We are a robotics laboratory with a full-size cabin mock-up, where we study how people and robots hand tools to each other.
We need a life-size humanoid torso with arms, hands and head, on a wheeled pole base, to be built in our own workshop.

1. Two robots a year. All parts, bought units included, should cost under €12,000 a robot. We are prototype builders: there is no money for moulds or dies, and two fitters with hand tools do the assembly.
2. Standing height between 1.6 and 2.0 m, which we change a few times a year, over a range of at least 60 mm.
3. It passes an 800 mm door with its arms hanging. The base turns on the spot inside a 700 mm circle.
4. At most 40 kg, so that two people can lift it over a sill.
5. Each hand carries 0.45 kg. Fingertips reach at least 700 mm from the shoulder.
6. The arms swing from 25° back to 130° forward, and 60° sideways. Elbows bend 70°, and palms turn through 90°. The trunk turns 25° and leans 12° to each side. The head turns 50° each way, and nods 15° up and down. Fingers adapt to handles of different shapes.
7. It drives at 0.4 m/s on level floors, and crosses 8 mm cable strips with both drive wheels on the ground.
8. It runs 2 h on a charge at a mean 150 W, from a 25.6 V lithium iron phosphate battery. Our chargers give 29.2 V at 4 A through a two-pole GX16 plug.
9. One stop button cuts every motor but leaves the computer on. Releasing it must not restart anything. Trunk and arms must not drop when power goes.
10. It knows its posture at switch-on, because a homing run among people is not acceptable.
11. It sees in depth what lies in front of it, and gives a remote operator a two-eyed view.
12. Dry, clean rooms only.

## Design

**What the arms ask of everything below them**

1. *Load cases.* I estimate 1.25 kg for a forearm with its hand, and 1.0 kg for the part of the upper arm that swings. With the arm straight forward, the shoulder carries (0.45 × 0.66 + 1.25 × 0.48 + 1.0 × 0.10) × 9.81 = 9.8 N·m. Held 70° out to the side, the arm and its shoulder drive put about 11 N·m on the side-lift axis. With that arm out and the trunk leaning, the waist sees about 17 N·m. The elbow needs (1.25 × 0.20 + 0.45 × 0.38) × 9.81 = 4.1 N·m.

**A narrow base under a tall body**

2. *Two driven wheels and two castors.* Omnidirectional wheels would also turn on the spot, but their small rollers cross strips badly. Two 200 mm wheels on a 500 mm track do it with two motors. The castors stand before and behind the pole, and sweep a 600 mm circle. The deck is 540 mm across.

3. *One castor is sprung.* With both castors rigid, a strip under one can lift the drive wheels. The rear one hangs on an arm that rises 5.3°. Its wheel contact then rises 10 mm when leading and 16 mm when trailing; an 8 mm strip asks for 8 and 10 mm.

4. *A pole set by hand.* A motorised column would add cost and weight for a setting that is rarely changed. A 35 × 2.5 tube slides in a 40 × 2 tube and gives three heights, 35 mm apart. A bolt through the collar and both tubes keys them, because the waist can twist the pole with 25.6 N·m; that puts 25.6 / 0.035 = 730 N on each shear plane of the M6 bolt, or 36 MPa. Both arms forward bend the upper tube with 20 N·m, about 14 MPa at its cross holes, or 42 MPa with a notch factor of 3; S235 yields at 235 MPa.

**Joints that stay put without power**

5. *Worms and screws, not brakes.* Half the cost aim spread over 26 drives is €230 each, which rules out integrated actuators with brakes. A large hobby servo stalls at 2.4 N·m, so it can't lift the arm directly. Behind a printed worm or screw it can, and the friction that costs efficiency also helps to hold the joint.

6. *Current limits protect the printed teeth from the motors.* At full stall the forward lift would give 2.4 × 28 × 0.4 = 26.9 N·m, but its teeth yield at 18.8. Each large arm motor is therefore held to 2.22 A of its 5 A. That doesn't guard against people: the worm can't give way, so (18.8 − 9.8) / 0.66 = 14 N pressing down on a loaded, outstretched hand brings the teeth to yield. A stronger wheel or a slip clutch must be designed before release, and creep and fatigue worked out.

| Axis | Reduction | Needed, N·m | Steady / peak, N·m |
|---|---|---|---|
| Waist roll | worm 40:1, two servos | 17 | 19.9 / 25.6 |
| Side lift | screw, lead 10, lever 44 | 11 | 11.1 / 14.7 |
| Forward lift | worm 28:1 | 9.8 | 9.0 / 11.9 |
| Arm twist | worm 24:1 | 4.1 | 7.7 / 10.2 |
| Elbow | screw, lead 10, lever 30 | 4.1 | 7.5 / 10.0 |
| Wrist | gears 20:11 | 0.15 | 0.55 / 1.6 |

Waist yaw has the same drive as the roll, and turns only inertia on a level floor. A screw nods the head, and a gear pair turns it. The forward lift passes the horizontal on peak torque; once there, the worm holds it without current.

7. *Ball bearings in printed housings.* The output of every worm drive runs in two thin sealed bearings, held between shoulders by a screwed lid, so that a gearbox can be opened. Bearings on each worm take its thrust.

8. *Position is read at the joint.* The large servos lose their amplifier and travel stop, and a potentiometer at the joint reads its angle. The controller then knows the posture of trunk, arms and neck at switch-on. The small servos of wrists, fingers and head keep their amplifiers. As sold they don't report their angle, and would move to the first one commanded. So a fourth lead is soldered to the wiper of each one's own potentiometer, and the controller first commands the angle it reads, at switch-on and after each reset.

**Hands too slim for motors**

9. *Tendons.* A finger is 15 mm thick and a standard servo 20 mm wide, so five servos for the digits sit in each forearm. Each pulls one line to close a digit and one to open it. The closing line sets only the sum of the bends, so the finger wraps round what it holds. The lines pass through the hollow wrist gear.

**Two sets a year**

10. *Nylon powder for the body.* Moulds are excluded. PA12 sintered in powder needs no supports, which suits hollow, curved shells and gear housings. The arm rails are flat, so they are printed in PETG with the layers along the load.

11. *Steel and aluminium below the waist.* The deck is 5 mm S235. Pedestal, castor arm, hanger and motor brackets are bent sheet, and the pole's foot and flange are turned aluminium. Most of this mass lies low, where it steadies the robot.

**Power, stop and leads**

12. The battery holds 25.6 × 15 = 384 Wh and stands in a steel tray on the deck. A contactor feeds all motors; the computer has its own fuse ahead of it. The contactor holds itself in, so after a stop it stays out until a reset button is pressed.

13. Two converters give 6 V to one servo board a side. Leads rise behind the pole under two straps, then cross each joint in free loops. No joint that a lead crosses turns endlessly, so slip rings aren't needed.

14. A depth camera looks out of the belly band. Two cameras look through a polished, tinted visor.

**Making**

- Sintered PA12: housings, lids, wheels, worms, screws, hands and covers. Pivot bores are reamed.
- Filament PETG: four arm rails.
- Resin, polished and clear-coated: visor.
- Laser-cut: deck. Laser-cut and bent: pedestal, tray, hood, brackets, castor arm and hanger.
- Milled: bearing blocks. Turned: wheel hubs, pole foot and flange, pivot pins.
- Sawn tube: pole and castor spacers. Coiled wire: castor springs.
- Four-layer FR4: two servo boards.
- Bought: 13 large and 13 standard servos, wheel motors, wheels, castors, bearings, battery and the other electronics.

**Assembly and service**

1. Deck with wheel drives, castors, pedestal, battery and hood.
2. Pole tubes, collar with the stop button, and flange.
3. Yaw drive on the flange, roll drive on its turntable.
4. Torso plates with the side-lift screws, then the waist covers and the boards.
5. Neck, its screw drive, and head.
6. Shoulder drives on their pins, then arms, with each forearm and hand built aside, tendons included.
7. Rest of the harness (leads under covers go in before these close); check each sensor's direction and set the limits.
8. Torso covers last.

For service the hood lifts off the battery, the hip cover drops over the pole's flange, and a hatch opens the back. To reset the height, a lock pin carries the body while the key bolt is moved.

**Check against the brief**

1. Cost: not costed; a priced parts list must show the €12,000 before release. Hobby servos, printed gears, a hand-set pole and the absence of tooling serve it. Whether two fitters manage with hand tools is to be tried on the first robot.
2. Height: met, 1,785 mm, and 70 mm of adjustment.
3. Door and turning: met. The width is 690 mm over the spread thumbs; the base sweeps 600 mm.
4. Mass: estimated at 32 to 36 kg; to be weighed.
5. Reach: met, 792 mm. Payload: the peak torques cover it, but near the horizontal the forward lift exceeds its steady rating, and the side lift has no steady margin. Lift, motor heat and grip are to be tested; a lift that overheats needs a stronger servo.
6. Movements: met. Arms −30 to 150° and 70° sideways, elbow 80°, palm 99°, trunk ±30° and ±15°, head ±60° and ±20°. Finger wrap is to be tested.
7. Speed: met, 230°/s on a 100 mm radius is 0.4 m/s. Strips: the spring travel suffices; climbing is to be tested.
8. Running time: 384 / 150 = 2.6 h; the mean power is to be tested. Charger: met, a two-pole GX16 socket for 7 A with a 5 A fuse.
9. Stop: met. The button sits at hand height, 724 mm above the floor, on a plate that hangs from the pole's collar; on the deck it would be only 185 mm up. The robot's own hands hang on both sides of that spot, and at a full lean one comes within about 30 mm of the button's box, closer still with the trunk turned. With the elbow bent about 30° and the arm twisted inward, the fingers can even strike the button, so the controller must bar such poses. Whether people can reach it safely while the arms swing is to be tested. Holding: the worms should lock, as their lead angle, atan(2 / 20) = 5.7°, is below the 8° of friction that an assumed efficiency of 0.4 implies. The screws are steeper and rely on friction in their servos too. Both are to be tested, and if a joint sinks, its lead angle must shrink.
10. Posture at switch-on: met. Trunk, arms and neck are read at the joint; wrists, fingers and the turn of the head are read in their servos. Of a finger that gives only the sum of the bends.
11. Vision: the depth view is met. Two cameras give the operator's view, but its sharpness through a printed, tinted visor is to be tested.
12. Dry rooms: met; nothing is sealed beyond the bearings.

The narrow base has a price. I estimate that the robot tips forward at 12° with both arms out and loaded, and backward at 7° in its worst pose. A strip under the front castor takes atan(8 / 202) = 2.3° of that. Such angles are too small among people: a firm stand is missed. Both castors must move outward, by at most (700 − 600) / 2 = 50 mm, which takes a larger deck, and the deck must take ballast within the 40 kg; tipping angles, spring force and spring travel have then to be worked out anew.

The wheels have no brakes, and a stop harder than 9.81 × tan 7° = 1.2 m/s², or 0.8 m/s² on a strip, could tip the robot. So a relay drops out with the contactor, parts each wheel motor from the driver and puts 100 Ω across it. Left on the driver, the rolling motors would feed the converters, which could keep the arms moving and brake the wheels harder. At 0.4 m/s a motor gives 15.3 V, which drives 15.3 / (100 + 4) = 0.147 A and brakes its wheel with 0.56 N·m. The two slow 36 kg by 2 × 0.56 / 0.1 / 36 = 0.31 m/s². The gears' friction adds to that, so the deceleration is to be tested, and with it the stopping distance, which is 0.5 m without friction. The robot must stay on level floors.

The model that follows doesn't yet have the castors further out, the larger deck, the ballast, and the stronger lift wheel or slip clutch. They hold up its release, because people stand within the robot's reach.

design.py (build123d, millimetres) builds the pieces and their assembly, and ends with product, the parts list, where each made piece names the folder of its shop programs. Part 1 of 5:

FILE: design.py
"""A life-size printed humanoid on a telescopic pole and a two-wheel base. It faces -y; its left arm is at +x."""

import math
from bisect import bisect
from collections import namedtuple
from functools import cache
from itertools import accumulate

from build123d import *


X, Y, Z, O = Vector(1, 0, 0), Vector(0, 1, 0), Vector(0, 0, 1), Vector(0, 0, 0)
ADD, CUT, KEEP = Mode.ADD, Mode.SUBTRACT, Mode.INTERSECT
FAR = 400  # a cut that runs right through

# ---------------------------------------------------------------- skeleton
WHEEL_D, TRACK = 200, 500
YAW_Z, ROLL_Z = 1036, 1134  # the yaw wheel's middle; the roll axis, which is the torso's origin
PIVOT_X, PIVOT_Z = 151, 330  # side lift, from the roll axis
LIFT_X, LIFT_Z = 155, 281  # middle of the forward lift wheel, from the roll axis
ARM_X, TWIST_Z, ELBOW_Z = 235, 1382, 1137
ELBOW_Y = 10
WRIST_X, WRIST_Y, WRIST_Z = -5, -10, -314  # the palm's cross bolt, from the elbow
NECK_Z, HEAD_Z = 1478, 1680  # neck pitch axis; the visor's middle

# ---------------------------------------------------------------- fits and fasteners
RUN = 0.4  # play of a printed running fit, on the diameter or across a fork
PIN_RUN = 0.3  # play of a printed eye on a spring pin
SLIP = 0.2  # play of a printed spigot
SNUG = 0.1  # play of a clamped socket, a lead-in or a stop
DRIVE_PLAY = 0.3  # play of a driving peg in its horn, and across the flats of the turntable's and the waist worms' hexagons
SEAM = 0.3  # gap round a printed cover that lies in another piece
BOND = 0.3  # gap for adhesive
TIGHT = 0.04  # a bearing is a light push fit in its printed seat and on its printed hub, and can be pushed out again
GRIP = 0.08  # interference of a printed D hole on a potentiometer's shaft
POST_FLOOR = 3.5  # under the head of a cover screw, which then ends flush in a 6 mm plate
LEAD_IN = 0.5
EDGE_BREAK = 0.4  # chamfered on the deck, brushed on the hood and the tray; the smaller metal pieces are tumbled
PILOT = {2.2: 1.8, 2.9: 2.3, 3.5: 2.8, 4.2: 3.3}  # thread-forming screws in nylon
CLEAR = {2.2: 2.6, 2.9: 3.4, 3.5: 4, 4.2: 4.8, 3: 3.4, 4: 4.5, 5: 5.5, 6: 6.6, 8: 9}
PITCH = {2.5: 0.45, 3: 0.5, 4: 0.7, 5: 0.8, 6: 1, 8: 1.25}
WELL = {2.2: 5, 2.9: 6.4, 3.5: 7.4, 4.2: 9, 3: 6.4, 4: 7.6}  # room for a screw's head
PIN_D, PIN_L, EYE_W, EYE_R, CHEEK = 5, 24, 14, 8, 5.8  # every clevis takes an ISO 13337 spring pin
CLEVIS_W = EYE_W + RUN + 2 * CHEEK

# ---------------------------------------------------------------- bought units
Servo = namedtuple("Servo", "long wide ears ear pitch across hole up down axis boss horn horn_d peg_r peg_d screw")
LARGE = Servo(66, 30, 83, 4, 75, 17.8, 5.5, 15, 41, 16.5, 18, 23, 24, 8.5, 3, 4)
SMALL = Servo(40.4, 20, 54.5, 2.5, 49.5, 10, 4.4, 10, 26.7, 10.1, 13, 15.4, 20, 7, 2.2, 3)
Bearing = namedtuple("Bearing", "bore outer wide")
B6002, B6804, B6806, B6808 = Bearing(15, 32, 9), Bearing(20, 32, 7), Bearing(30, 42, 7), Bearing(40, 52, 7)
B6001, B6801, B6900 = Bearing(12, 28, 8), Bearing(12, 21, 5), Bearing(10, 22, 6)
EAR_T = 4  # the screw ears of cased units
POT, POT_DEEP, POT_SHAFT, POT_FLAT, POT_REACH, POT_SCREW = 13, 5, 4, 3.2, 9, 9.5
TIE_W, TIE_T, TAB_W, TAB_T, TIE_ROOM = 3.6, 1.2, 8, 4, 8  # a cable tie, the tongue that it is drawn round, and the room for the leads


# ================================================================ features
def frame(origin=O, z=Z, x=None):
    return Plane(origin=origin, z_dir=z) if x is None else Plane(origin=origin, x_dir=x, z_dir=z)


def polar(r, degrees):
    return Vector(r * math.cos(math.radians(degrees)), r * math.sin(math.radians(degrees)), 0)


def both(v):
    return (-v, v)


def block(xs, ys, zs, mode=ADD, on=Plane.XY):
    """A box between the given limits."""
    with Locations(on.location * Pos(sum(xs) / 2, sum(ys) / 2, sum(zs) / 2)):
        Box(abs(xs[1] - xs[0]), abs(ys[1] - ys[0]), abs(zs[1] - zs[0]), mode=mode)


def rounds(d, way, span, spots=(O,), mode=ADD):
    """A cylinder at each spot; span is measured from the spot along way."""
    with Locations(*[frame(Vector(p) + way * (sum(span) / 2), way).location for p in spots]):
        Cylinder(d / 2, abs(span[1] - span[0]), mode=mode)


def holes(d, way, span, spots=(O,)):
    rounds(d, way, span, spots, CUT)


def turned(profile, way=Z, spots=(O,), mode=ADD):
    """A profile of (radius, height) revolved about way, at each spot."""
    with BuildPart() as form:
        with BuildSketch(Plane.XZ):
            Polygon(*profile, align=None)
        revolve(axis=Axis.Z)
    with Locations(*[frame(p, way).location for p in spots]):
        add(form.part, mode=mode)


def seat(d, way, span, spots=(O,)):
    """A bore from span[0] to its mouth at span[1], with a lead-in."""
    (a, b), r, c = span, d / 2, math.copysign(LEAD_IN, span[1] - span[0])
    turned([(0, a), (r, a), (r, b - c), (r + LEAD_IN, b), (0, b)], way, spots, CUT)


def stub(d, way, span, spots=(O,)):
    """A shaft from span[0] to its chamfered end at span[1]."""
    (a, b), r, c = span, d / 2, math.copysign(LEAD_IN, span[1] - span[0])
    turned([(0, a), (r, a), (r, b - c), (r - LEAD_IN, b), (0, b)], way, spots)


def outline(points):
    """A polygon for the open sketch; a third number rounds that corner."""
    with BuildSketch() as shape:
        Polygon(*[p[:2] for p in points], align=None)
        for r in {p[2] for p in points if len(p) > 2}:
            fillet([v for v in shape.vertices() if any(len(p) > 2 and p[2] == r and math.dist(p[:2], (v.X, v.Y)) < 1e-6 for p in points)], r)
    return shape.sketch


def prism(axis, points, span, mode=ADD, on=Plane.XY):
    """An outline extruded over span along "x" (points are y, z), "y" (x, z) or "z" (x, y)."""
    plane = {"x": Plane.YZ.offset(min(span)), "y": Plane.XZ.offset(-max(span)), "z": Plane.XY.offset(min(span))}[axis]
    plane = Plane(on.location * plane.location)
    extrude(plane * outline(points), abs(span[1] - span[0]), dir=plane.z_dir, mode=mode)


def box_outline(us, vs, r):
    return [(us[0], vs[0], r), (us[1], vs[0], r), (us[1], vs[1], r), (us[0], vs[1], r)]


def symmetric(points):
    """The whole of an outline whose right half is given."""
    return [*points, *[(-p[0], *p[1:]) for p in reversed(points) if p[0]]]


def sunk(size, way, spots, under=12):
    """A clearance hole under each spot, and a well for the screw's head and the driver above it."""
    r, well = CLEAR[size] / 2, WELL[size] / 2
    turned([(0, -under), (r, -under), (r, 0), (well, 0), (well, 45), (0, 45)], way, spots, CUT)


def blind_reamed(d, deep, way, at):
    """A reamed hole over its drilled pilot, which goes 1 mm further and ends in the drill's point."""
    r = round(d - 0.2, 1) / 2
    turned([(0, 0), (d / 2, 0), (d / 2, deep), (r, deep), (r, deep + 1), (0, deep + 1 + 0.6 * r)], way, [at], CUT)


def mirrored(part):
    with BuildPart() as other:
        add(mirror(part, about=Plane.YZ, mode=Mode.PRIVATE))
    return other.part


# ================================================================ sculpted bodies: rows (z, x0, x1, y0, y1, fullness, widest y)
def section(x, y0, y1, z0, z1, n, mid):
    y, half, edges = (y0 + y1) / 2, (y1 - y0) / 2, []
    for high, power in zip((z1 - mid, z0 - mid), n):
        turns = [k * math.pi / 400 for k in range(401)]
        rise = [abs(math.sin(t)) ** (2 / power) if 0 < k < 400 else 0 for k, t in enumerate(turns)]
        fine = [Vector(x, y + half * math.copysign(abs(math.cos(t)) ** (2 / power), math.cos(t)), mid + high * r) for t, r in zip(turns, rise)]
        run = [0, *accumulate((b - a).length for a, b in zip(fine, fine[1:]))]
        spots = [(bisect(run, s := run[-1] * k / 12) - 1, s) for k in range(1, 12)]
        points = [fine[0], *(fine[i] + (fine[i + 1] - fine[i]) * ((s - run[i]) / (run[i + 1] - run[i])) for i, s in spots), fine[-1]]
        ways = [Vector(0, 0, way * high).normalized() * (run[-1] / 12) for way in (1, -1)]
        edges.append(Edge.make_spline(points, ways, parameters=list(range(13)), scale=False))
    return Wire(edges)


def rounded(s, depth, how):
    """Rows that close the end s over depth: a "dome", or "flat" with an edge of that radius."""
    x, y0, y1, z0, z1, n, mid = s
    y, out = (y0 + y1) / 2, []
    for f in (0.12, 0.2, 0.3, 0.4, 0.5, 0.6, 0.7, 0.8, 0.87, 0.93, 0.97, 0.99, 1):
        k, edge = (f, 0) if how == "dome" else (1, abs(depth) * (1 - f))
        out.append((x + depth * (1 - math.sqrt(1 - f * f)), y + (y0 - y) * k + edge, y + (y1 - y) * k - edge, mid + (z0 - mid) * k + edge, mid + (z1 - mid) * k - edge, n, mid))
    return out


def even(rows):
    """Rows at even steps, on curves that pass through the given ones and never overshoot them."""
    flat = [(*r[:5], *(r[5] if isinstance(r[5], tuple) else (r[5], r[5])), r[6]) for r in rows]
    steps = [math.hypot(b[0] - a[0], max(abs(v - u) for u, v in zip(a[1:5], b[1:5]))) for a, b in zip(flat, flat[1:])]
    rates = [[(v - u) / h for u, v in zip(a, b)] for a, b, h in zip(flat, flat[1:], steps)]
    slopes = [rates[0], *([2 * p * q / (p + q) if p * q > 0 else 0 for p, q in zip(a, b)] for a, b in zip(rates, rates[1:])), rates[-1]]
    out, count = [], min(max(round(sum(steps) / 15), 12), 30)
    for i in range(count):
        s, k = i * sum(steps) / (count - 1), 0
        while k < len(steps) - 1 and s > steps[k]:
            s, k = s - steps[k], k + 1
        t, h = s / steps[k], steps[k]
        r = [(1 + 2 * t) * (1 - t) ** 2 * a + t * (1 - t) ** 2 * h * p + t * t * (3 - 2 * t) * b + t * t * (t - 1) * h * q for a, b, p, q in zip(flat[k], flat[k + 1], slopes[k], slopes[k + 1])]
        out.append((*r[:5], (r[5], r[6]), r[7]))
    return out


@cache
def skin(rows, wall=0, low=None, high=None):
    """A smooth upright solid through rows. low, high: (depth, "dome" or "flat") closes that end. With wall: the room inside, which runs past an open end."""
    if wall:
        slope = lambda k, i: (rows[min(k + 1, len(rows) - 1)][i] - rows[max(k - 1, 0)][i]) / (rows[min(k + 1, len(rows) - 1)][0] - rows[max(k - 1, 0)][0])
        rows = [(r[0], *(r[i] + wall * math.hypot(1, slope(k, i)) * (1 if i % 2 else -1) for i in range(1, 5)), *r[5:]) for k, r in enumerate(rows)]
    rows = list(rows)
    for way, how in ((1, low), (-1, high)):
        first, rest = (rows[0], rows[1:]) if way > 0 else (rows[-1], rows[-2::-1])
        first = (first[0] + way * (wall if how else -bool(wall)), *first[1:])
        rows = ((rounded(first, way * max(how[0] - wall, 1), how[1]) if how else [first]) + rest)[::way]
    return Solid.make_loft([frame(O, Y, Z) * section(*r) for r in even(rows)])


# ================================================================ bought parts
def tapping_screw(d, length, head=1.9):
    with BuildPart() as screw:
        r, high = head * d / 2, 0.83 * d if head < 2 else 0.6 * d
        turned([(0, -length), (0.1 * d, -length), (d / 2, 0.8 * d - length), (d / 2, 0), (r, 0), (r, 0.55 * high), (0.62 * d, high), (0, high)])
        with Locations((0, 0, high)):
            Box(d, 0.22 * d, high, mode=CUT)
            Box(0.22 * d, d, high, mode=CUT)
    return screw.part


def cap_screw(d, length):
    head, key = {3: (5.5, 2.5), 4: (7, 3), 5: (8.5, 4), 6: (10, 5), 8: (13, 6)}[d]
    with BuildPart() as screw:  # ISO 4762
        turned([(0, -length), (0.4 * d, -length), (d / 2, 0.1 * d - length), (d / 2, 0), (head / 2, 0), (head / 2, 0.9 * d), (0.45 * head, d), (0, d)])
        with BuildSketch(Plane.XY.offset(d)):
            RegularPolygon(key / 2, 6, major_radius=False)
        extrude(amount=-0.55 * d, mode=CUT)
    return screw.part


def lock_nut(d):
    flats, high, top = {4: (7, 3.2, 5), 5: (8, 4.7, 6.2), 6: (10, 5.2, 7), 8: (13, 6.8, 9.2)}[d]
    with BuildPart() as nut:  # ISO 10511
        with BuildSketch():
            RegularPolygon(flats / 2, 6, major_radius=False)
        extrude(amount=high)
        turned([(0, high), (0.47 * flats, high), (0.4 * flats, top), (0, top)])
        Hole(d / 2)
    return nut.part


def sleeve(bore, outer, span):
    """A washer, a threaded insert, a spacer, or the room that a coil spring takes."""
    with BuildPart() as ring:
        rounds(outer, Z, span)
        holes(bore, Z, span)
    return ring.part


def dowel_pin(d, length):
    with BuildPart() as pin:  # ISO 2338
        with Locations((0, 0, length / 2)):
            Cylinder(d / 2, length)
        chamfer(pin.edges().filter_by(GeomType.CIRCLE), 0.1 * d)
    return pin.part


def spring_pin(d, length, wall):
    with BuildPart() as pin:  # ISO 8752 or ISO 13337, as fitted
        with Locations((0, 0, length / 2)):
            Cylinder(d / 2, length)
            chamfer(pin.edges().filter_by(GeomType.CIRCLE), 0.2 * d, wall / 2)
        holes(d - 2 * wall, Z, (0, length))
        block(both(0.06 * d), (-d, 0), (0, length), CUT)
    return pin.part


def bearing_ring(b, outer):
    split = b.bore + 0.32 * (b.outer - b.bore)
    with BuildPart() as ring:
        with BuildSketch():
            Circle(b.outer / 2 if outer else split / 2)
            Circle(split / 2 + 0.08 if outer else b.bore / 2, mode=CUT)
        extrude(amount=b.wide)
    return ring.part


def ear_holes(s):
    return [Vector(s.axis - s.long / 2 + x, y, 0) for x in both(s.pitch / 2) for y in both(s.across / 2)]


def servo_case(s):
    """The ears' underside is z = 0, the output is on the z axis, the longer end at -x."""
    mid = s.axis - s.long / 2
    with BuildPart() as case:
        prism("z", box_outline((s.axis - s.long, s.axis), both(s.wide / 2), 1), (-s.down, s.up))
        prism("z", box_outline((mid - s.ears / 2, mid + s.ears / 2), both(s.wide / 2), 1.5), (0, s.ear))
        holes(s.hole, Z, (0, s.ear), ear_holes(s))
        rounds(s.boss, Z, (s.up, s.up + 1.6))
        holes(2 * s.screw + 0.2, Z, (s.up - 3, s.horn))
    return case.part


def servo_output(s):
    """The output shaft with its round horn."""
    with BuildPart() as output:
        turned([(0, s.up - 2.8), (s.screw, s.up - 2.8), (s.screw, s.horn - s.peg_d), (s.horn_d / 2, s.horn - s.peg_d), (s.horn_d / 2, s.horn), (0, s.horn)])
        holes(s.peg_d, Z, (0, s.horn), [polar(s.peg_r, a) for a in range(0, 360, 90)])
        holes(s.screw, Z, (s.up - 1.5, s.horn))
    return output.part


def make_pot_body():
    with BuildPart() as body:
        prism("z", box_outline(both(POT / 2), both(POT / 2), 2), (-POT_DEEP, 0))
        holes(POT_SHAFT + 0.1, Z, (-3.1, 0))
    return body.part


def make_pot_shaft():
    with BuildPart() as shaft:
        stub(POT_SHAFT, Z, (-3, POT_REACH))
        block((POT_FLAT - POT_SHAFT / 2, POT_SHAFT), both(POT_SHAFT), (2, POT_REACH), CUT)
    return shaft.part


def servo_bay(s, on, size, deep, pilot):
    """The window for a servo's case and the pilots for its ear screws; deep and pilot are spans in the servo's frame."""
    block((s.axis - s.long - 0.3, s.axis + 0.3), both(s.wide / 2 + 0.3), deep, CUT, on)
    holes(PILOT[size], on.z_dir, pilot, [on.from_local_coords(p) for p in ear_holes(s)])
    if s is SMALL:  # it goes in bottom first, and its lead passes through a notch
        block((s.axis - s.long - 2.5, s.axis + 2.5), both(2.2), deep, CUT, on)


def horn_pegs(s, gap=0):
    """Four pegs that drive from the holes of a servo's horn, whose face is z = 0."""
    rounds(s.peg_d - DRIVE_PLAY, Z, (0.2 - s.peg_d, gap), [polar(s.peg_r, a) for a in range(0, 360, 90)])


def pot_screws(on):
    return [on.from_local_coords((x, 0, -POT_DEEP)) for x in both(POT_SCREW)]


def pot_seat(on):
    """A square pocket for a potentiometer whose face lies at on, with the pilots of the two screws that trap it."""
    prism("z", box_outline(both(POT / 2 + 0.1), both(POT / 2 + 0.1), 2), (-POT_DEEP - 1, 0), CUT, on)
    holes(POT_SHAFT + 2, on.z_dir, (0, 3), [on.origin])
    holes(PILOT[2.9], on.z_dir, (-1, 8), pot_screws(on))


def pot_socket(on, start):
    """The D hole that grips and turns the shaft of a potentiometer whose face lies at on."""
    with BuildSketch(on.offset(start)) as hole:
        Circle((POT_SHAFT - GRIP) / 2)
        with Locations((POT_FLAT - GRIP / 2, 0)):
            Rectangle(POT_SHAFT, 2 * POT_SHAFT, mode=CUT)
    extrude(hole.sketch, POT_REACH + 1 - start, mode=CUT)
    seat(POT_SHAFT + SNUG, on.z_dir, (max(start + 0.6, 2.2), start), [on.origin])


def hexagon(flats, on, high, mode=ADD):
    """A hexagon that stands on the plane on, with a corner on its x; a plug's end is chamfered."""
    with BuildPart() as plug:
        with BuildSketch():
            RegularPolygon(flats / 2, 6, major_radius=False)
        extrude(amount=high)
        if mode == ADD:
            chamfer(plug.faces().sort_by(Axis.Z)[-1].edges(), LEAD_IN)
    with Locations(on.location):
        add(plug.part, mode=mode)


def tie_tab(on, root):
    """A headed tongue along z; a cable tie at the origin of on straps the leads to its +y face."""
    block(both(TAB_W / 2), (-TAB_T, 0), (-root, 6), on=on)
    block(both(TAB_W / 2 + 2), (-TAB_T, 0), (3, 6), on=on)


def make_cable_tie():
    with BuildPart() as tie:
        for more, mode in ((TIE_T, ADD), (0, CUT)):
            x, back, front = TAB_W / 2 + more, -TAB_T - more, TIE_ROOM + more
            prism("z", [(-x, back), (x, back), (x, front, 2 + more), (-x, front, 2 + more)], both(TIE_W / 2), mode)
        block((TAB_W / 2 + 0.5, TAB_W / 2 + 4.6), (-TAB_T, 2.4), both(2.8))
    return tie.part


def make_pot_holder():
    with BuildPart() as holder:
        prism("z", box_outline(both(POT_SCREW + 4.5), both(POT / 2 + 2.5), 4), (-POT_DEEP, 0))
        prism("z", box_outline(both(POT / 2 + 0.1), both(POT / 2 + 0.1), 2), (-POT_DEEP, 0), CUT)
        holes(3.1, Z, (0, POT_DEEP), pot_screws(Plane.XY))
    return holder.part


# ================================================================ gears, worms and screws
MODULE, WORM_PD, WORM_TURNS = 2, 20, 4
WORM_LEAD, WORM_TIP, WORM_ROOT = math.pi * MODULE, WORM_PD + 2 * MODULE, WORM_PD - 2.5 * MODULE
WORM_CREST, WORM_SLOPE, WORM_BACKLASH, WORM_REACH = 1.6, math.tan(math.radians(20)), 0.3, WORM_TURNS * WORM_LEAD / 2
WORM_BORE, WORM_NECK = 25.4, 14  # the tunnel; the plain part of a worm, which passes the wheel
NOSE_SEAT, NOSE_LIP = 15, 2.5  # an arm worm's first bearing, from the wheel's middle; the housing's lip between its two bearings
NOSE_END = NOSE_SEAT + 2 * B6900.wide + NOSE_LIP
PLUG_D, PLUG_T, PLUG_SEAT = 24, 4, 33  # the plug over them
WAIST_SEAT, COUPLER_FLATS, COUPLER_DEEP, COUPLER_WELL = 24, 10, 5, 5.5  # a waist worm's bearings, from the wheel's middle; its couplers' hexagon, and their screws' wells
WAIST_WINDOW, ARM_WINDOW = (-26, 26), (-17, 20)  # along the worm: its tunnel opens into the wheel's chamber between blunt edges
HORN_GAP, HORN_GRIP = 0.6, 7  # a worm floats on its pegs this far off the horn; how far a lead screw's bolt enters the horn
DRIVE_PIN, DRIVE_PIN_L, DRIVE_PIN_OUT, DRIVE_PIN_HOLE = 2.5, 12, 2.8, 2.45  # an arm worm's steel pegs, ISO 2338: how far they enter the horn, and their drilled holes
DRIVE_PINS, WORM_FLANGE = [polar(LARGE.peg_r, a) for a in range(0, 360, 90)], 9  # the flange that holds them ends this far from the horn
EAR_WALL = 12  # under a large servo's ear: its screws' pilots keep a floor of 1.5
SPLIT = 18  # a lid's face, from the wheel's middle
Stage = namedtuple("Stage", "teeth half out to_worm to_servo mount bearing near floor far lid hexagon deep screw_r")
TWIST = Stage(24, 7, -Z, -X, (Y,), 46, B6806, 8, 20, 8, 23, 22, 6, 7)
LIFT = Stage(28, 7, X, -Z, (Y,), 46, B6806, 20, 30.5, 8, 23, 22, 6, 7)
YAW = Stage(40, 8, Z, Y, (X, -X), 64, B6808, 10, 20, 45, 60, 32, 30, 11)
ROLL = Stage(40, 8, -Y, -Z, (X, -X), 64, B6808, 24, 38.5, 24, 38.5, 32, 4, 11)
HUB_PROUD, HUB_ANGLES = 0.5, (60, 180, 300)  # a hub's shoulder beyond its housing; its three screws
SCREW_D, SCREW_ROOT, SCREW_LEAD, SCREW_TURNS, SCREW_FOOT, SCREW_BOLT = 20, 14, 10, 8, 3, 70
CRADLE_EAR = 63  # from a cradle's eye to the servo's ears
SCREW_START = CRADLE_EAR + LARGE.horn + SCREW_FOOT  # from the eye to the start of the thread
NUT_L, PISTON_D, PISTON_BORE, PISTON_L = 16, 27, 21.5, 92
THREAD_END = 2  # depth of the chamfers that end a lead screw's and a nut's thread without a feather edge
SPUR_M, PINION_TEETH, SPUR_TEETH, SPUR_W = 1.5, 11, 20, 10
SPUR_CD = SPUR_M * (PINION_TEETH + SPUR_TEETH) / 2
PINION_HUB = 12  # from the horn to the teeth
SPUR_BORE, SPUR_HUB, SPUR_FLAT, SPUR_END = 12, 19.8, 8.5, 8  # the way for the tendons; the hub's end, its flat and its length
CAP_LIP = 2  # between the hollow gear's two bearings
CAP_H = 2 * B6804.wide + CAP_LIP


def helix(root, tip, lead, turns, crest, flank):
    """A right-hand trapezoidal thread from z = 0, where its crest faces +x."""
    a, b = 180 * crest / lead, 180 * (crest + 2 * flank) / lead
    with BuildSketch() as cut:
        with BuildLine():
            ThreePointArc(polar(tip / 2, -a), polar(tip / 2, 0), polar(tip / 2, a))
            ThreePointArc(polar(root / 2, b), polar(root / 2, 180), polar(root / 2, -b))
            for s in both(1):
                Spline(*[polar(tip / 2 + (root - tip) * k / 16, s * (a + (b - a) * k / 8)) for k in range(9)])
        make_face()
    turn = Solid.extrude_linear_with_rotation(cut.face(), (0, 0, 0), (0, 0, lead), 360)
    ends = turn.faces().filter_by(GeomType.PLANE).sort_by(Axis.Z)
    sides = [f for f in turn.faces() if f.geom_type != GeomType.PLANE]
    return Solid(Shell([ends[0], Pos(0, 0, lead * (turns - 1)) * ends[1], *(Pos(0, 0, lead * k) * f for k in range(turns) for f in sides)]))


def involute(module, teeth, pressure, backlash):
    """A gear's outline, with a gap on +x."""
    pitch, alpha = module * teeth / 2, math.radians(pressure)
    base, tip, root = pitch * math.cos(alpha), pitch + module, pitch - 1.25 * module
    roll = lambda r: math.tan(a := math.acos(min(base / r, 1))) - a
    half = lambda r: math.degrees((math.pi * module / 2 - backlash) / (2 * pitch) + roll(pitch) - roll(r))
    edges = []
    for k in range(teeth):
        mid = 360 * (k + 0.5) / teeth
        edges += [Edge.make_three_point_arc(*[polar(r, mid + s * half(r)) for r in (root, pitch, tip)]) for s in both(1)]
        edges.append(Edge.make_line(polar(tip, mid - half(tip)), polar(tip, mid + half(tip))))
        edges.append(Edge.make_line(polar(root, mid + half(root)), polar(root, mid + 360 / teeth - half(root))))
    return Face(Wire(edges))


def centres(st):
    return (MODULE * st.teeth + WORM_PD) / 2


def chamber(st):
    return MODULE * (st.teeth + 3)


def worm_middle(st):
    """From the horn's face to the wheel's middle."""
    return st.mount + LARGE.ear - LARGE.horn


def servo_frame(st, way):
    return frame(st.to_worm * centres(st) + way * (st.mount + LARGE.ear), -way, st.to_worm)


def pot_frame(st):
    return frame(st.out * (POT_DEEP - st.lid), st.out, st.to_worm)


def hub_screws(st, height):
    """The three screws in the end of a hub."""
    return [frame(st.out * height, st.out, st.to_worm).from_local_coords(polar(st.screw_r, a)) for a in HUB_ANGLES]


def worm_thread(middle):
    """Both ends are chamfered down to the root, so that the thread has no feather edge."""
    long, r, c = 2 * WORM_REACH, WORM_ROOT / 2 + 0.2, (WORM_TIP - WORM_ROOT) / 2
    with BuildPart() as thread:
        add(helix(WORM_ROOT, WORM_TIP, WORM_LEAD, WORM_TURNS, WORM_CREST, 2.25 * MODULE * WORM_SLOPE))
        for way, z in ((Z, 0), (-Z, long)):
            turned([(r - 1, -1), (r + c, -1), (r + c, c)], way, [Z * z], CUT)
    with Locations((0, 0, middle - long / 2)):
        add(thread.part)


def make_arm_worm():
    """z = 0 is the face of the horn. Two bearings on its nose take the thrust both ways; four steel pins take the servo's torque, and steady this end in the horn."""
    mid, r, rim = worm_middle(LIFT), WORM_NECK / 2, LARGE.horn_d / 2
    with BuildPart() as worm:
        turned([(0, HORN_GAP), (rim, HORN_GAP), (rim, WORM_FLANGE), (r, mid - WORM_REACH), (0, mid - WORM_REACH)])
        worm_thread(mid)
        rounds(B6900.bore + 3, Z, (mid + WORM_REACH, mid + NOSE_SEAT))
        stub(B6900.bore + TIGHT, Z, (mid + NOSE_SEAT, mid + NOSE_END))
        seat(DRIVE_PIN_HOLE, Z, (DRIVE_PIN_L - DRIVE_PIN_OUT, HORN_GAP), DRIVE_PINS)
        holes(9, Z, (0, 4))  # clears the horn's own screw
        holes(PILOT[4.2], -Z, (0, 21), [Z * (mid + NOSE_END)])
    return worm.part


def make_worm_plug():
    with BuildPart() as plug:
        stub(PLUG_D + TIGHT, -Z, (-PLUG_T, 0))
        block((PLUG_D / 2 - 2, PLUG_D), both(2.5), (PLUG_T / 2, PLUG_T), CUT)  # a blade levers it out here
    return plug.part


def make_waist_worm():
    """A bearing at each end takes the thrust one way."""
    end = WAIST_SEAT + B6001.wide
    with BuildPart() as worm:
        worm_thread(0)
        for way in both(Z):
            rounds(WORM_NECK, way, (WORM_REACH, WAIST_SEAT))
            stub(B6001.bore + TIGHT, way, (WAIST_SEAT, end - 1))
            hexagon(COUPLER_FLATS - DRIVE_PLAY, frame(way * (end - 1), way, X), COUPLER_DEEP + 1)
            holes(PILOT[4.2], -way, (0, 19), [way * (end + COUPLER_DEEP)])
    return worm.part


def make_worm_coupler():
    """z = 0 is the face of the horn. Its screw draws it onto the waist worm's hexagon and against the bearing's inner ring."""
    long, r, hub = worm_middle(YAW) - WAIST_SEAT - B6001.wide, LARGE.horn_d / 2, B6001.bore / 2 + 2
    with BuildPart() as coupler:
        turned([(0, HORN_GAP), (r, HORN_GAP), (r, COUPLER_WELL), (hub, long - 1), (hub, long), (0, long)])
        horn_pegs(LARGE, HORN_GAP)
        hexagon(COUPLER_FLATS, frame(Z * long, -Z, X), COUPLER_DEEP, CUT)
        holes(13, Z, (0, COUPLER_WELL))
        holes(CLEAR[4.2], Z, (0, long))
    return coupler.part


def gap_flank(st, r, z, side):
    """The angle of one side of a wheel's tooth gap at radius r and height z: the furthest that the worm's thread sweeps as the two run together."""
    swept = []
    for turn in (math.radians(a / 2) for a in range(-70, 71)):
        along, across = r * math.sin(turn), centres(st) - r * math.cos(turn)
        if (depth := WORM_TIP / 2 - math.hypot(across, z)) > -0.26 * MODULE:
            flank = WORM_LEAD * math.atan2(z, across) / math.tau + side * ((WORM_CREST + WORM_BACKLASH) / 2 + depth * WORM_SLOPE)
            swept.append(turn + (flank - along) / (MODULE * st.teeth / 2))
    return side * math.degrees(max(side * a for a in swept))


def wheel_section(st, z):
    """The teeth at height z. They are throated: roots and flanks wrap round the worm, which touches them along lines."""
    root = centres(st) - math.sqrt((WORM_TIP / 2 + 0.25 * MODULE) ** 2 - z ** 2)
    tip = MODULE * (st.teeth / 2 + 1 + 0.2 * (z / st.half) ** 2)
    radii, step, edges = [root + (tip - root) * k / 3 for k in range(4)], 360 / st.teeth, []
    flanks = [[(r, gap_flank(st, r, z, side)) for r in radii] for side in both(1)]
    for k in range(st.teeth):
        before, after, following = ([polar(r, a + n * step) + Z * z for r, a in flank] for flank, n in zip((*flanks, flanks[0]), (k, k, k + 1)))
        edges += [Edge.make_spline(before[::-1], parameters=range(4)), Edge.make_line(before[0], after[0]), Edge.make_spline(after, parameters=range(4)), Edge.make_line(after[-1], following[-1])]
    return Wire(edges)


def worm_wheel(st, ends=(Z,)):
    """The wheel with its hub: the output is at +z, and a tooth gap faces the worm at +x. ends: those that carry a link on a hexagon."""
    b, shoulder = st.bearing, st.floor + HUB_PROUD
    with BuildPart() as wheel:
        add(Solid.make_loft([wheel_section(st, st.half * k / 2) for k in range(-2, 3)]))
        rounds(b.bore + 3, Z, (-st.far, st.near))
        for way in ends:
            stub(b.bore + TIGHT, way, (0, shoulder))
            hexagon(st.hexagon - SLIP, frame(way * shoulder, way, X), st.deep - 0.3)
            holes(PILOT[3.5], way, (shoulder - 14, shoulder + st.deep), [polar(st.screw_r, a) for a in HUB_ANGLES])
        if -Z not in ends:
            stub(b.bore + TIGHT, -Z, (0, st.far + b.wide))
            pot_socket(frame(Z * (POT_DEEP - st.lid), Z, X), st.lid - POT_DEEP - st.far - b.wide)
    return wheel.part


def hub_cutter(st, way, wall):
    """The hexagon socket and screw holes of a piece that a wheel carries; wall is its thickness over the hub's shoulder."""
    shoulder = st.floor + HUB_PROUD
    with BuildPart() as cutter:
        with BuildSketch(frame(way * shoulder, way, st.to_worm)):
            RegularPolygon(st.hexagon / 2, 6, major_radius=False)
        extrude(amount=st.deep - 0.3)
        rounds(CLEAR[3.5], way, (shoulder, shoulder + wall), hub_screws(st, 0))
    return cutter.part


def worm_room(st):
    """The wheel's chamber, the output bearing's seat, the worm's tunnel with its bearing seats, and the servos' bays."""
    b, axis = st.bearing, [st.to_worm * centres(st)]
    seat(chamber(st), st.out, (st.half + 1.5, -SPLIT))
    seat(b.outer - TIGHT, st.out, (st.near + b.wide, st.half + 1.5))
    holes(b.outer - 4, st.out, (0, st.floor))
    for way in st.to_servo:
        servo_bay(LARGE, servo_frame(st, way), 4.2, (0, LARGE.up + 2.3), (0, LARGE.ear + 10.5))
        holes(WORM_BORE, way, (-WORM_REACH - 0.6, st.mount), axis)
    block(WAIST_WINDOW if len(st.to_servo) > 1 else ARM_WINDOW, both(st.half), (0, centres(st)), CUT, frame(O, st.to_worm, st.to_servo[0]))
    if len(st.to_servo) > 1:
        for way in st.to_servo:
            seat(B6001.outer - TIGHT, way, (WAIST_SEAT, st.mount + LARGE.ear - LARGE.up - 2.3), axis)
    else:
        seat(B6900.outer - TIGHT, -Y, (NOSE_SEAT + B6900.wide, WORM_REACH + 0.6), axis)
        holes(B6900.outer - 4, -Y, (0, NOSE_END), axis)
        seat(B6900.outer - TIGHT, -Y, (NOSE_END - B6900.wide, PLUG_SEAT), axis)
        holes(PLUG_D, -Y, (PLUG_SEAT, FAR), axis)


def lid_plug(st, pot=True):
    """A lid's spigot, which carries the second bearing, and the seat of the joint's potentiometer."""
    b, face = st.bearing, st.half + 1.5
    stub(chamber(st) - SLIP, -st.out, (SPLIT, face))
    holes(WORM_BORE, st.to_servo[0], both(FAR), [st.to_worm * centres(st)])
    seat(b.outer - TIGHT, -st.out, (st.far + b.wide, face))
    holes(b.outer - 4, -st.out, (0, st.far + b.wide + 1 if pot else FAR))
    if pot:
        pot_seat(pot_frame(st))


def clevis(at, axis, foot, spread=12):
    """Two cheeks round a pin at "at", standing on the face that lies at the vector foot from it."""
    on, high = frame(at, axis, foot.normalized()), foot.length
    for s in both(1):
        span = (s * (EYE_W + RUN) / 2, s * CLEVIS_W / 2)
        prism("z", [(0, -EYE_R), (high, -spread), (high, spread), (0, EYE_R)], span, on=on)
        rounds(2 * EYE_R, axis, span, [at])
    holes(PIN_D, axis, both(CLEVIS_W / 2), [at])


def make_cradle():
    """Holds a large servo, and swings on the eye at its origin."""
    s, on = LARGE, frame(Z * CRADLE_EAR, Z, X)
    floor, half, near, far = CRADLE_EAR - s.down - 0.5, s.wide / 2 + 2.8, s.axis + 2.8, s.axis - s.long - 2.8
    with BuildPart() as cradle:
        prism("y", [(near, floor - 3, 4), (near, CRADLE_EAR - 20), (near + 6.5, CRADLE_EAR - 12), (near + 6.5, CRADLE_EAR), (far - 6.5, CRADLE_EAR), (far - 6.5, CRADLE_EAR - 12), (far, CRADLE_EAR - 20), (far, floor - 3, 4)], both(half))
        prism("y", [(-EYE_R, 0), (EYE_R, 0), (13, floor - 3), (-16, floor - 3)], both(EYE_W / 2))
        rounds(2 * EYE_R, Y, both(EYE_W / 2))
        holes(PIN_D + PIN_RUN, Y, both(EYE_W))
        servo_bay(s, on, 4.2, (-s.down - 0.5, 0), (-10.5, 0))
        prism("y", box_outline((far + 10, near - 10), (floor + 8, CRADLE_EAR - 10), 5), both(FAR), CUT)
        block((-FAR, far + 4), both(3.5), (floor, CRADLE_EAR), CUT)  # the servo's lead slides down this slot
    return cradle.part


def make_lead_screw():
    with BuildPart() as screw:
        rounds(LARGE.horn_d, Z, (0, SCREW_FOOT))
        with Locations((0, 0, SCREW_FOOT)):
            add(helix(SCREW_ROOT, SCREW_D, SCREW_LEAD, SCREW_TURNS, 3.4, 1.3))
        turned([(SCREW_ROOT / 2 - 0.2, 0), (PISTON_BORE / 2, 0), (PISTON_BORE / 2, THREAD_END)], -Z, [Z * (SCREW_FOOT + SCREW_TURNS * SCREW_LEAD)], CUT)
        horn_pegs(LARGE)
        sunk(4, Z, [Z * (SCREW_BOLT - HORN_GRIP)], SCREW_BOLT)
    return screw.part


def nut_thread(low):
    """The lead screw's thread through a nut that starts at low; the groove faces +x at z = 0."""
    with Locations((0, 0, SCREW_LEAD * math.floor(low / SCREW_LEAD - 0.05))):
        add(helix(SCREW_ROOT + 0.7, SCREW_D + 0.7, SCREW_LEAD, 3, 3.7, 1.3), mode=CUT)
    for way, z in ((Z, low), (-Z, low + NUT_L)):
        turned([(0, 0), (PISTON_BORE / 2, 0), (SCREW_ROOT / 2, THREAD_END), (0, THREAD_END)], way, [Z * z], CUT)


def make_piston():
    top = PISTON_L - EYE_R - 1
    with BuildPart() as piston:
        turned([(0, 0), (PISTON_D / 2 - 1, 0), (PISTON_D / 2, 1), (PISTON_D / 2, top - 3), (PISTON_D / 2 - 3, top), (0, top)])
        nut_thread(0)
        holes(PISTON_BORE, Z, (NUT_L, top - 3))
        block(both(EYE_R), both(EYE_W / 2), (top, PISTON_L))
        rounds(2 * EYE_R, Y, both(EYE_W / 2), [Z * PISTON_L])
        holes(PIN_D + RUN, Y, both(EYE_W), [Z * PISTON_L])
        holes(5, X, both(PISTON_D), [Z * (top - 10)])  # lets the powder out and the grease in
    return piston.part


def make_pinion():
    with BuildPart() as pinion:
        turned([(0, 0), (SMALL.horn_d / 2, 0), (SMALL.horn_d / 2, 2), (6, 5), (6, PINION_HUB), (0, PINION_HUB)])
        extrude(Pos(0, 0, PINION_HUB) * involute(SPUR_M, PINION_TEETH, 25, 0.15), SPUR_W, dir=Z)
        horn_pegs(SMALL)
        sunk(3, Z, [Z * 7])
    return pinion.part


def make_hollow_gear():
    """The large gear of the wrist and of the head. z = 0 is the face of the cap; the hub points to +z."""
    end = CAP_H + HUB_PROUD + SPUR_END
    with BuildPart() as gear:
        extrude(Pos(0, 0, -SPUR_W - 2) * involute(SPUR_M, SPUR_TEETH, 25, 0.2), SPUR_W, dir=Z)
        rounds(B6804.bore + 3, Z, (-2, 0))
        stub(B6804.bore + TIGHT, Z, (0, CAP_H))
        stub(SPUR_HUB, Z, (0, end))
        block(both(FAR), (SPUR_FLAT, FAR), (CAP_H, end), CUT)
        seat(SPUR_BORE, Z, (end, -SPUR_W - 2))
        holes(3, -Y, (0, B6804.bore), [Z * (end - SPUR_END / 2)])  # for the tip of the cross screw
    return gear.part


# ================================================================ shoulder: the left one; the origin is the middle of each worm wheel
PLATE_Y, PLATE_T = 39, 6  # the torso plates' inner faces
PIVOT_D, PIVOT_PIN, PIVOT_HEAD, PIVOT_HEAD_T, PIVOT_SOCKET = 8, 7.9, 13, 3, POT_SHAFT + 0.03
CROSS_PIN, CROSS_PIN_L, POT_PAD = 3, 20, 2
POT_SET, POT_SET_AT, PIVOT_SHORT = 2.5, 5, 0.5  # the set screw on a potentiometer's flat, and how far it and the pin's tip lie from that one's face
PIVOT = Vector(PIVOT_X - LIFT_X, 0, PIVOT_Z - LIFT_Z)
PUSH_X, PUSH_Y, PUSH_Z = 116, 20, 286  # the side lift piston's eye, from the roll axis; the two pistons pass each other
LIFT_LID_SCREWS = [Vector(-LIFT.lid, y, z) for y, z in ((-27, 26), (27, 26), (-29, -22), (27.5, -21))]
LIFT_OUTLINE = [(-37, -54, 4), (LIFT.mount, -54), (LIFT.mount, 22), (37, 22), (37, 35, 8), (-37, 35, 8)]
TWIST_R, TWIST_IN = 38, -49
TWIST_OUTLINE = [(TWIST_IN, -TWIST_R, 6), (TWIST_R, -TWIST_R, TWIST_R - 1), (TWIST_R, TWIST.mount, 10), (TWIST_IN, TWIST.mount)]
TWIST_LID_SCREWS = [Vector(x, y, TWIST.lid) for x, y in ((32.5, 0), (3, -32.5), (-18, -32.5), (27, 37))]
YOKE_WALL, YOKE_RIB = 11, (20, 28)
YOKE_ARC = (-33, 16)  # centre of the yoke's arcs
YOKE_ARCS = ((70, 55), (61, 47), (52, 40), (44, 33))  # the rim, the outer slot's two edges, the inner window
YOKE_HUB = Vector(LIFT_X - ARM_X, 0, ROLL_Z + LIFT_Z - TWIST_Z)


def make_left_shoulder_housing():
    with BuildPart() as housing:
        prism("x", LIFT_OUTLINE, (-SPLIT, 20))
        block((-SPLIT, 20), (LIFT.mount - EAR_WALL, LIFT.mount), (-63, -50))  # under the servo's lower ear
        stub(60, X, (20, LIFT.floor))
        prism("y", [(PIVOT.X - 11, 34), (PIVOT.X - 11, PIVOT.Z + 11, 10), (PIVOT.X + 11, PIVOT.Z + 11, 10), (PIVOT.X + 11, PIVOT.Z - 6), (20, 34)], both(29))
        rounds(16, Y, both(PLATE_Y - RUN / 2), [PIVOT])
        seat(PIVOT_D, -Y, (-FAR, PLATE_Y - RUN / 2), [PIVOT])
        holes(CROSS_PIN, X, both(20), [PIVOT])
        worm_room(LIFT)
        holes(PILOT[3.5], X, (0, 18), LIFT_LID_SCREWS)
    return housing.part


def shoulder_lid(y):
    """Closes the forward lift, and takes the push of the side lift's piston at y."""
    eye = Vector(PUSH_X - LIFT_X, y, PUSH_Z - LIFT_Z)
    with BuildPart() as lid:
        prism("x", [(-37, -54, 4), (37, -54, 8), (37, 35, 8), (-37, 35, 8)], (-LIFT.lid, -SPLIT))
        lid_plug(LIFT)
        clevis(eye, Y, X * (-LIFT.lid - eye.X))
        holes(CLEAR[3.5], X, (0, LIFT.lid - SPLIT), LIFT_LID_SCREWS)
    return lid.part


def make_left_yoke():
    """Hangs on the forward lift's hub, and is the lid of the twist drive."""
    (cx, cz), inner, top = YOKE_ARC, TWIST_IN + YOKE_WALL, YOKE_ARC[1] + YOKE_ARCS[0][1]
    with BuildPart() as yoke:
        prism("z", TWIST_OUTLINE, (SPLIT, TWIST.lid))
        prism("x", box_outline(both(YOKE_RIB[1]), (SPLIT, top), 2), (TWIST_IN, inner))
        with BuildSketch(Plane.XZ) as rib:
            with Locations((cx, cz)):
                Ellipse(*YOKE_ARCS[0])
            add(outline([(cx, TWIST.lid), (FAR, TWIST.lid), (FAR, FAR), (cx, FAR)]), mode=KEEP)
            add(outline([(inner, TWIST.lid), (cx, TWIST.lid), (cx, top), (inner, top)]))
        with BuildSketch(Plane.XZ) as slots:
            with Locations((cx, cz)):
                for size, mode in zip(YOKE_ARCS[1:], (ADD, CUT, ADD)):
                    Ellipse(*size, mode=mode)
            add(outline([(cx + 7, TWIST.lid + 2), (FAR, TWIST.lid + 2), (FAR, FAR), (cx + 7, FAR)]), mode=KEEP)
            fillet(slots.vertices(), 2)
        extrude(rib.sketch, YOKE_RIB[1], both=True)
        extrude(slots.sketch, YOKE_RIB[1], both=True, mode=CUT)
        prism("y", [(inner, TWIST.lid), (FAR, TWIST.lid), (FAR, 50), (0, 50), (inner, top - 8)], both(YOKE_RIB[0]), CUT)  # a crown is left between the two ribs
        lid_plug(TWIST)
        holes(9.5, Z, (0, FAR), pot_screws(pot_frame(TWIST)))  # a driver reaches the potentiometer through the crown
        with Locations(YOKE_HUB):
            add(hub_cutter(LIFT, X, YOKE_WALL), mode=CUT)
        holes(CLEAR[3.5], Z, (SPLIT - TWIST.lid, 0), TWIST_LID_SCREWS)
    return yoke.part


def make_left_twist_housing():
    ear = -centres(TWIST) + LARGE.long / 2 - LARGE.axis - LARGE.ears / 2
    with BuildPart() as housing:
        prism("z", TWIST_OUTLINE, (-TWIST.floor, SPLIT))
        block((ear, TWIST_IN), (TWIST.mount - EAR_WALL, TWIST.mount), (-TWIST.floor, SPLIT))  # under the servo's inner ear
        chamfer(housing.edges().group_by(Axis.Z)[0], 1)
        worm_room(TWIST)
        holes(PILOT[3.5], -Z, (0, 18), TWIST_LID_SCREWS)
    return housing.part


def pivot_pin(length, cross):
    """A headed pin along -z. A cross pin locks it to its link, and a set screw in its tip holds the potentiometer's shaft by the flat."""
    r, top = PIVOT_PIN / 2, PIVOT_HEAD_T
    with BuildPart() as pin:
        turned([(0, top), (PIVOT_HEAD / 2 - LEAD_IN, top), (PIVOT_HEAD / 2, top - LEAD_IN), (PIVOT_HEAD / 2, 0), (r, 0), (r, LEAD_IN - length), (r - LEAD_IN, -length), (0, -length)])
        blind_reamed(PIVOT_SOCKET, POT_REACH + 1, Z, -Z * length)
        holes(CROSS_PIN, X, both(PIVOT_D), [-Z * cross])
        holes(POT_SET, Y, (0, PIVOT_D), [Z * (POT_SET_AT - PIVOT_SHORT - length)])
    return pin.part


# ================================================================ upper arm; the origin is on the arm's axis, level with the elbow
ELBOW = Y * ELBOW_Y
ELBOW_EYE, ELBOW_NUT = Vector(0, -26, -22), Vector(0, -11, 134)  # the cradle's pin on the forearm; the nut's trunnions
RAIL_X, RAIL_T, TRUNNION = 26, 6, 12
RAIL_FACE = RAIL_X + RAIL_T
KEEPER_LIP, KEEPER_ROOM, GROOVE_D, KNOB_D = 2.2, 5, 7.6, 11  # a keeper lies in a groove of each elbow trunnion
KEEPER_SCREWS = [Vector(x, 15, 0) for x in both(8)]
ELBOW_SEAT = RAIL_X + (RAIL_T - B6801.wide) / 2  # the elbow runs in a ball bearing in each rail
ARM_TIE = frame((0, 50, 148), Z, -X)
ELBOW_POT = frame(ELBOW - X * (RAIL_FACE + KEEPER_ROOM), X, Y)
BASE_TOP, BASE_T, BASE_D = TWIST_Z - ELBOW_Z - TWIST.floor - HUB_PROUD, 12, 76
RAIL_SCREWS = [Vector(0, y, 198) for y in both(9)]
RAIL_OUTLINE = [(-17, BASE_TOP - BASE_T), (-17, 180), (-28, 150, 20), (-28, 100, 20), (-4, 62, 20), (-4, -14, 13.5), (24, -14, 13.5), (30, 60, 40), (28, 150, 40), (17, 180), (17, BASE_TOP - BASE_T)]
RAIL_WINDOWS = [[(-15, 102, 3), (5, 72, 3), (19, 72, 3), (19, 118, 3), (-15, 118, 3)], [(5, 128, 3), (19, 128, 3), (19, 150, 3), (10, 162, 3), (-12, 162, 3), (-12, 152, 3)], [(5, 24, 3), (17, 24, 3), (19, 50, 3), (5, 50, 3)]]
ARM_ROWS = ((11, -41, 41, -34, 50, 2.6, 6), (45, -45, 45, -47, 57, 2.6, 6), (95, -47, 47, -57, 59, 2.6, 6), (160, -44, 44, -51, 51, 2.6, 4), (212, -38, 38, -38, 38, 2.4, 1))
ARM_WALL, ARM_SEAM = 2, 9
ARM_COVER_SCREWS = {-1: ((-10, 172), (0, 64)), 1: ((15, 170), (23, 61))}  # y and z, in the front and the rear cover
ARCH_W, ARCH_Z, SLOT_W, SLOT_Z = 68, (36, 83), 22, (99, 184)


def make_arm_base():
    low = BASE_TOP - BASE_T
    with BuildPart() as base:
        turned([(0, low), (BASE_D / 2, low), (BASE_D / 2, BASE_TOP - 1), (BASE_D / 2 - 1, BASE_TOP), (0, BASE_TOP)])
        for s in both(1):  # the elbow's screw rises into the hollow between these
            prism("z", box_outline(sorted((s * 13, s * RAIL_X)), both(16), 2), (low - 24, low))
        holes(PILOT[3.5], X, both(RAIL_X), RAIL_SCREWS)
        with Locations(Z * (TWIST_Z - ELBOW_Z)):
            add(hub_cutter(TWIST, -Z, BASE_T), mode=CUT)
    return base.part


def keeper_screws(x):
    return [ELBOW + Vector(x, p.X, p.Y) for p in KEEPER_SCREWS]


def make_rail():
    """Lies in the plane x = 0."""
    with BuildPart() as rail:
        prism("x", RAIL_OUTLINE, both(RAIL_T / 2))
        for window in RAIL_WINDOWS:
            prism("x", window, both(RAIL_T), CUT)
        holes(TRUNNION + RUN, X, both(RAIL_T), [ELBOW_NUT])
        for way in both(X):
            seat(B6801.outer - TIGHT, way, (0, RAIL_T / 2), [ELBOW])
        holes(CLEAR[3.5], X, both(RAIL_T), RAIL_SCREWS)
        holes(PILOT[2.9], X, both(RAIL_T), [*(Vector(0, y, z) for side in ARM_COVER_SCREWS.values() for y, z in side), *keeper_screws(0)])
    return rail.part


def elbow_keeper(high):
    """Slides into a trunnion's groove and is screwed to the rail, which then can't spread. The high one also holds the potentiometer."""
    with BuildPart() as keeper:
        prism("z", box_outline(both(POT_SCREW + 4.5), both(POT / 2 + 2.5), 4), (0, high))
        prism("z", box_outline(both(12), (0, 19), 4), (0, POST_FLOOR))
        for d, span in ((GROOVE_D + RUN, (0, KEEPER_LIP)), (KNOB_D + RUN, (KEEPER_LIP, KEEPER_ROOM))):
            holes(d, Z, span)
            block(both(d / 2), (-FAR, 0), span, CUT)
        prism("z", box_outline(both(POT / 2 + 0.1), both(POT / 2 + 0.1), 2), (KEEPER_ROOM, FAR), CUT)
        holes(CLEAR[2.9], Z, (0, POST_FLOOR), KEEPER_SCREWS)
        if high > KEEPER_ROOM:
            holes(PILOT[2.9], Z, (high - 8, high), [X * x for x in both(POT_SCREW)])
    return keeper.part


def make_elbow_nut():
    with BuildPart() as nut:
        prism("z", box_outline(both(15), both(RAIL_X - RUN / 2), 6), both(NUT_L / 2))
        for way in both(Y):
            stub(TRUNNION, way, (0, RAIL_FACE - 0.5))
        nut_thread(-NUT_L / 2)
    return nut.part

def arm_cover(side):
    """side -1 is the front cover, 1 the rear one."""
    spots = [Vector(0, y, z) for y, z in ARM_COVER_SCREWS[side]]
    with BuildPart() as room:
        add(skin(ARM_ROWS, ARM_WALL))
        for way in both(X):
            holes(10, way, (RAIL_FACE, 60), spots)
    with BuildPart() as cover:
        add(skin(ARM_ROWS))
        add(room.part, mode=CUT)
        block(both(FAR), (ARM_SEAM + side * 0.25, -side * FAR), both(FAR), CUT)
        for way in both(X):
            sunk(2.9, way, [p + way * (RAIL_FACE + POST_FLOOR) for p in spots], POST_FLOOR)
        if side < 0:
            with BuildSketch(Plane.XZ):
                with Locations((0, ARCH_Z[0])):
                    Ellipse(ARCH_W / 2, ARCH_Z[1] - ARCH_Z[0])
                with Locations((0, sum(SLOT_Z) / 2)):
                    RectangleRounded(SLOT_W, SLOT_Z[1] - SLOT_Z[0], 9)
            extrude(amount=FAR, mode=CUT)
            prism("x", [(-2, 5), (-2, 14), (-30, 46), (-FAR, 46), (-FAR, 5)], both(FAR), CUT)  # clears the bent forearm
        else:
            prism("y", box_outline(both(13), (140, 190), 12), (20, FAR), CUT)  # the harness goes in here
            tie_tab(ARM_TIE, 18)
    return cover.part


# ================================================================ forearm: the left one; the origin is that of the upper arm
CAP_Z = -279
FORE_ROWS = ((CAP_Z, -35, 25, -32, 36, 2.6, 2), (-247, -36, 26, -33, 37, 2.6, 2), (-197, -41, 34, -35, 38, 2.6, 2), (-142, -50, 46, -42, 45, 2.6, 2), (-92, -54, 54, -46, 47, 2.6, 2), (-42, -47, 47, -40, 42, 2.6, 2), (-16, -36, 36, -35, 34, 2.6, 2))
FORE_WALL, BULKHEAD = 2, -28
LID_Y, LID_Z = -1, (-222, -30)
BED_Y, BED_T = 2, 7
BED_OUTLINE = [(28, -31), (42, -58), (42, -105), (36, -150), (31, -168)]
BED_SCREWS = [Vector(s * x, BED_Y, z) for x, z in ((35, -80), (20, -154)) for s in both(1)]
LID_SCREWS = [(42, -8, -66), (31, -8, -162)]  # on each side: the face of the bed's ear, y, z
FINGER_SERVOS = {"thumb": (13, -50, Z), "little": (-13, -50, Z), "index": (21, -109, Z), "middle": (0, -129.5, -Z), "ring": (-21, -109, Z)}  # x, z, the case's short end
PULLEY_D, PULLEY_T, PULLEY_GROOVE = 22, 6, 19
LOW_Y, HIGH_Y = BED_Y - SMALL.horn - PULLEY_T / 2, -23  # the tendons' two levels
UPPER_GUIDE_Z, LOWER_GUIDE_Z, GUIDE_T = -89.5, -165, 3
GUIDE_X = {"thumb": (22, 4), "little": (-4, -22), "index": (22, 13.5), "middle": (7, -7), "ring": (-13.5, -22)}
EYE_PLATES, LINER_D = (-226, -252), 1.5  # two plates of eyes lead the tendons, in PTFE liners, past the wrist servo
TENDON_EYES = {"thumb": ((15, -23), (15, -19)), "index": ((17, -15), (17, -11)), "middle": ((17, -7), (-17, -7)), "ring": ((-17, -15), (-17, -11)), "little": ((-15, -23), (-15, -19))}  # x from the wrist's axis, y
LID_RIBS, LID_RIB_W, LID_RIB_H = (((15, -138), (8, -219)), ((-15, -138), (-14, -219))), 4, 1.2  # x and z of their ends
WRIST_SLOTS = ((-246, -234), (-263, -255))  # on the side toward the body
GEAR_CASE = (60, 68, 12)  # the wrist's end: width, depth, and its middle behind the gear
COLLAR, COLLAR_CLAMP = 32, Vector(5, 13, 0)  # round the end of the hollow gear; the head of the screw that draws it shut
CAP_SCREWS = [Vector(x, y, 0) for x in both(20) for y in (-9, 29)]


def gear_servo(face, out):
    """The frame of the servo that turns a hollow gear whose cap lies at face."""
    return frame(face + Y * SPUR_CD - out * (2 + SPUR_W + PINION_HUB + SMALL.horn), out, Y)


def gear_case_fill(face, out):
    """Cuts from a room what stays standing in it: the servo's shelf and the bosses of the cap."""
    block((-FAR / 4, FAR / 4), both(SMALL.wide / 2 + 1.5), (-10, 0), CUT, gear_servo(face, out))
    for p in CAP_SCREWS:
        on = frame(face + p, -out, X * math.copysign(1, p.X))
        prism("z", [(-4, -4, 3.5), (20, -4), (20, 4), (-4, 4, 3.5)], (-2, 14), CUT, on)


def gear_case_holes(face, out):
    servo_bay(SMALL, gear_servo(face, out), 2.9, (-11, 0), (-9, 0))
    holes(PILOT[2.9], -out, (0, 12), [face + p for p in CAP_SCREWS])


def gear_case_outline(less=0):
    w, d, y = GEAR_CASE
    return Face(frame(O, Y, Z) * section(0, less - w / 2, w / 2 - less, y - d / 2 + less, y + d / 2 - less, (2.6, 2.6), y))


WRIST_FACE = Vector(WRIST_X, WRIST_Y, CAP_Z)


def finger_servo(digit):
    x, z, end = FINGER_SERVOS[digit]
    return frame(Vector(x, BED_Y, z), -Y, end)


def guide_holes(digit, z):
    high = FINGER_SERVOS[digit][1] > UPPER_GUIDE_Z
    return [Vector(x, HIGH_Y if high else LOW_Y, z) for x in GUIDE_X[digit]]


def tendon_eyes(digit, z):
    return [Vector(WRIST_X + x, y, z) for x, y in TENDON_EYES[digit]]


def strip(a, b, wide):
    """The outline of a narrow band from a to b, with round ends."""
    across = (Vector(b) - Vector(a)).normalized().cross(Z) * (wide / 2)
    return [(p.X, p.Y, 0.45 * wide) for p in (Vector(a) + across, Vector(b) + across, Vector(b) - across, Vector(a) - across)]


def lid_spots(way):
    return [Vector(0, y, z) + way * x for x, y, z in LID_SCREWS]


@cache
def make_left_forearm_shell():
    top = FORE_ROWS[-1][0]
    with BuildPart() as room:
        add(skin(FORE_ROWS, FORE_WALL))
        block(both(FAR), both(FAR), (BULKHEAD, FAR), CUT)
        holes(9, Y, (BED_T, 60), BED_SCREWS)
        gear_case_fill(WRIST_FACE, -Z)
        for z in EYE_PLATES:
            for s in both(1):
                block((WRIST_X + s * (SMALL.wide / 2 + 1.5), s * FAR), (-FAR, -2), (z - GUIDE_T / 2, z + GUIDE_T / 2), CUT)
    with BuildPart() as shell:
        add(skin(FORE_ROWS))
        add(room.part, mode=CUT)
        block(both(FAR), (-FAR, LID_Y), LID_Z, CUT)
        holes(PILOT[2.9], Y, (BED_T, BED_T + 10), BED_SCREWS)
        gear_case_holes(WRIST_FACE, -Z)
        holes(LINER_D + 0.7, Z, both(GUIDE_T / 2), [p for z in EYE_PLATES for digit in TENDON_EYES for p in tendon_eyes(digit, z)])
        for span in WRIST_SLOTS:
            prism("x", box_outline((-19, -14), span, 2.4), (-FAR, -20), CUT)
        for way in both(X):  # the elbow's lugs and trunnions
            span = sorted((way.X * 19, way.X * (RAIL_X - RUN / 2)))
            prism("x", [(ELBOW_Y - 12, top - 1), (ELBOW_Y + 12, top - 1), (ELBOW_Y + 12, 12, 11.5), (ELBOW_Y - 12, 12, 11.5)], span)
            rounds(B6801.bore + 2.5, way, (19, ELBOW_SEAT), [ELBOW])
            stub(B6801.bore + TIGHT, way, (19, RAIL_FACE - RUN), [ELBOW])
            rounds(GROOVE_D, way, (RAIL_X, RAIL_FACE + KEEPER_ROOM - RUN), [ELBOW])
            stub(KNOB_D, way, (RAIL_FACE + KEEPER_LIP + SLIP, RAIL_FACE + KEEPER_ROOM - RUN), [ELBOW])
        pot_socket(ELBOW_POT, RUN)
        block(both((EYE_W + RUN) / 2), (-FAR, ELBOW_EYE.Y + 17), (ELBOW_EYE.Z - 17, top), CUT)  # the cradle's eye swings in here
        for s in both(1):
            block((s * (EYE_W + RUN) / 2, s * CLEVIS_W / 2), (ELBOW_EYE.Y - 6, ELBOW_EYE.Y + 6), (top - 2, top + 2))
        holes(PIN_D, X, both(CLEVIS_W / 2), [ELBOW_EYE])
        seat(PIN_D + 1, X, (FAR, CLEVIS_W / 2), [ELBOW_EYE])
        prism("y", box_outline(both(7), (-74, -34), 6), (20, FAR), CUT)  # the harness comes in here
    return shell.part
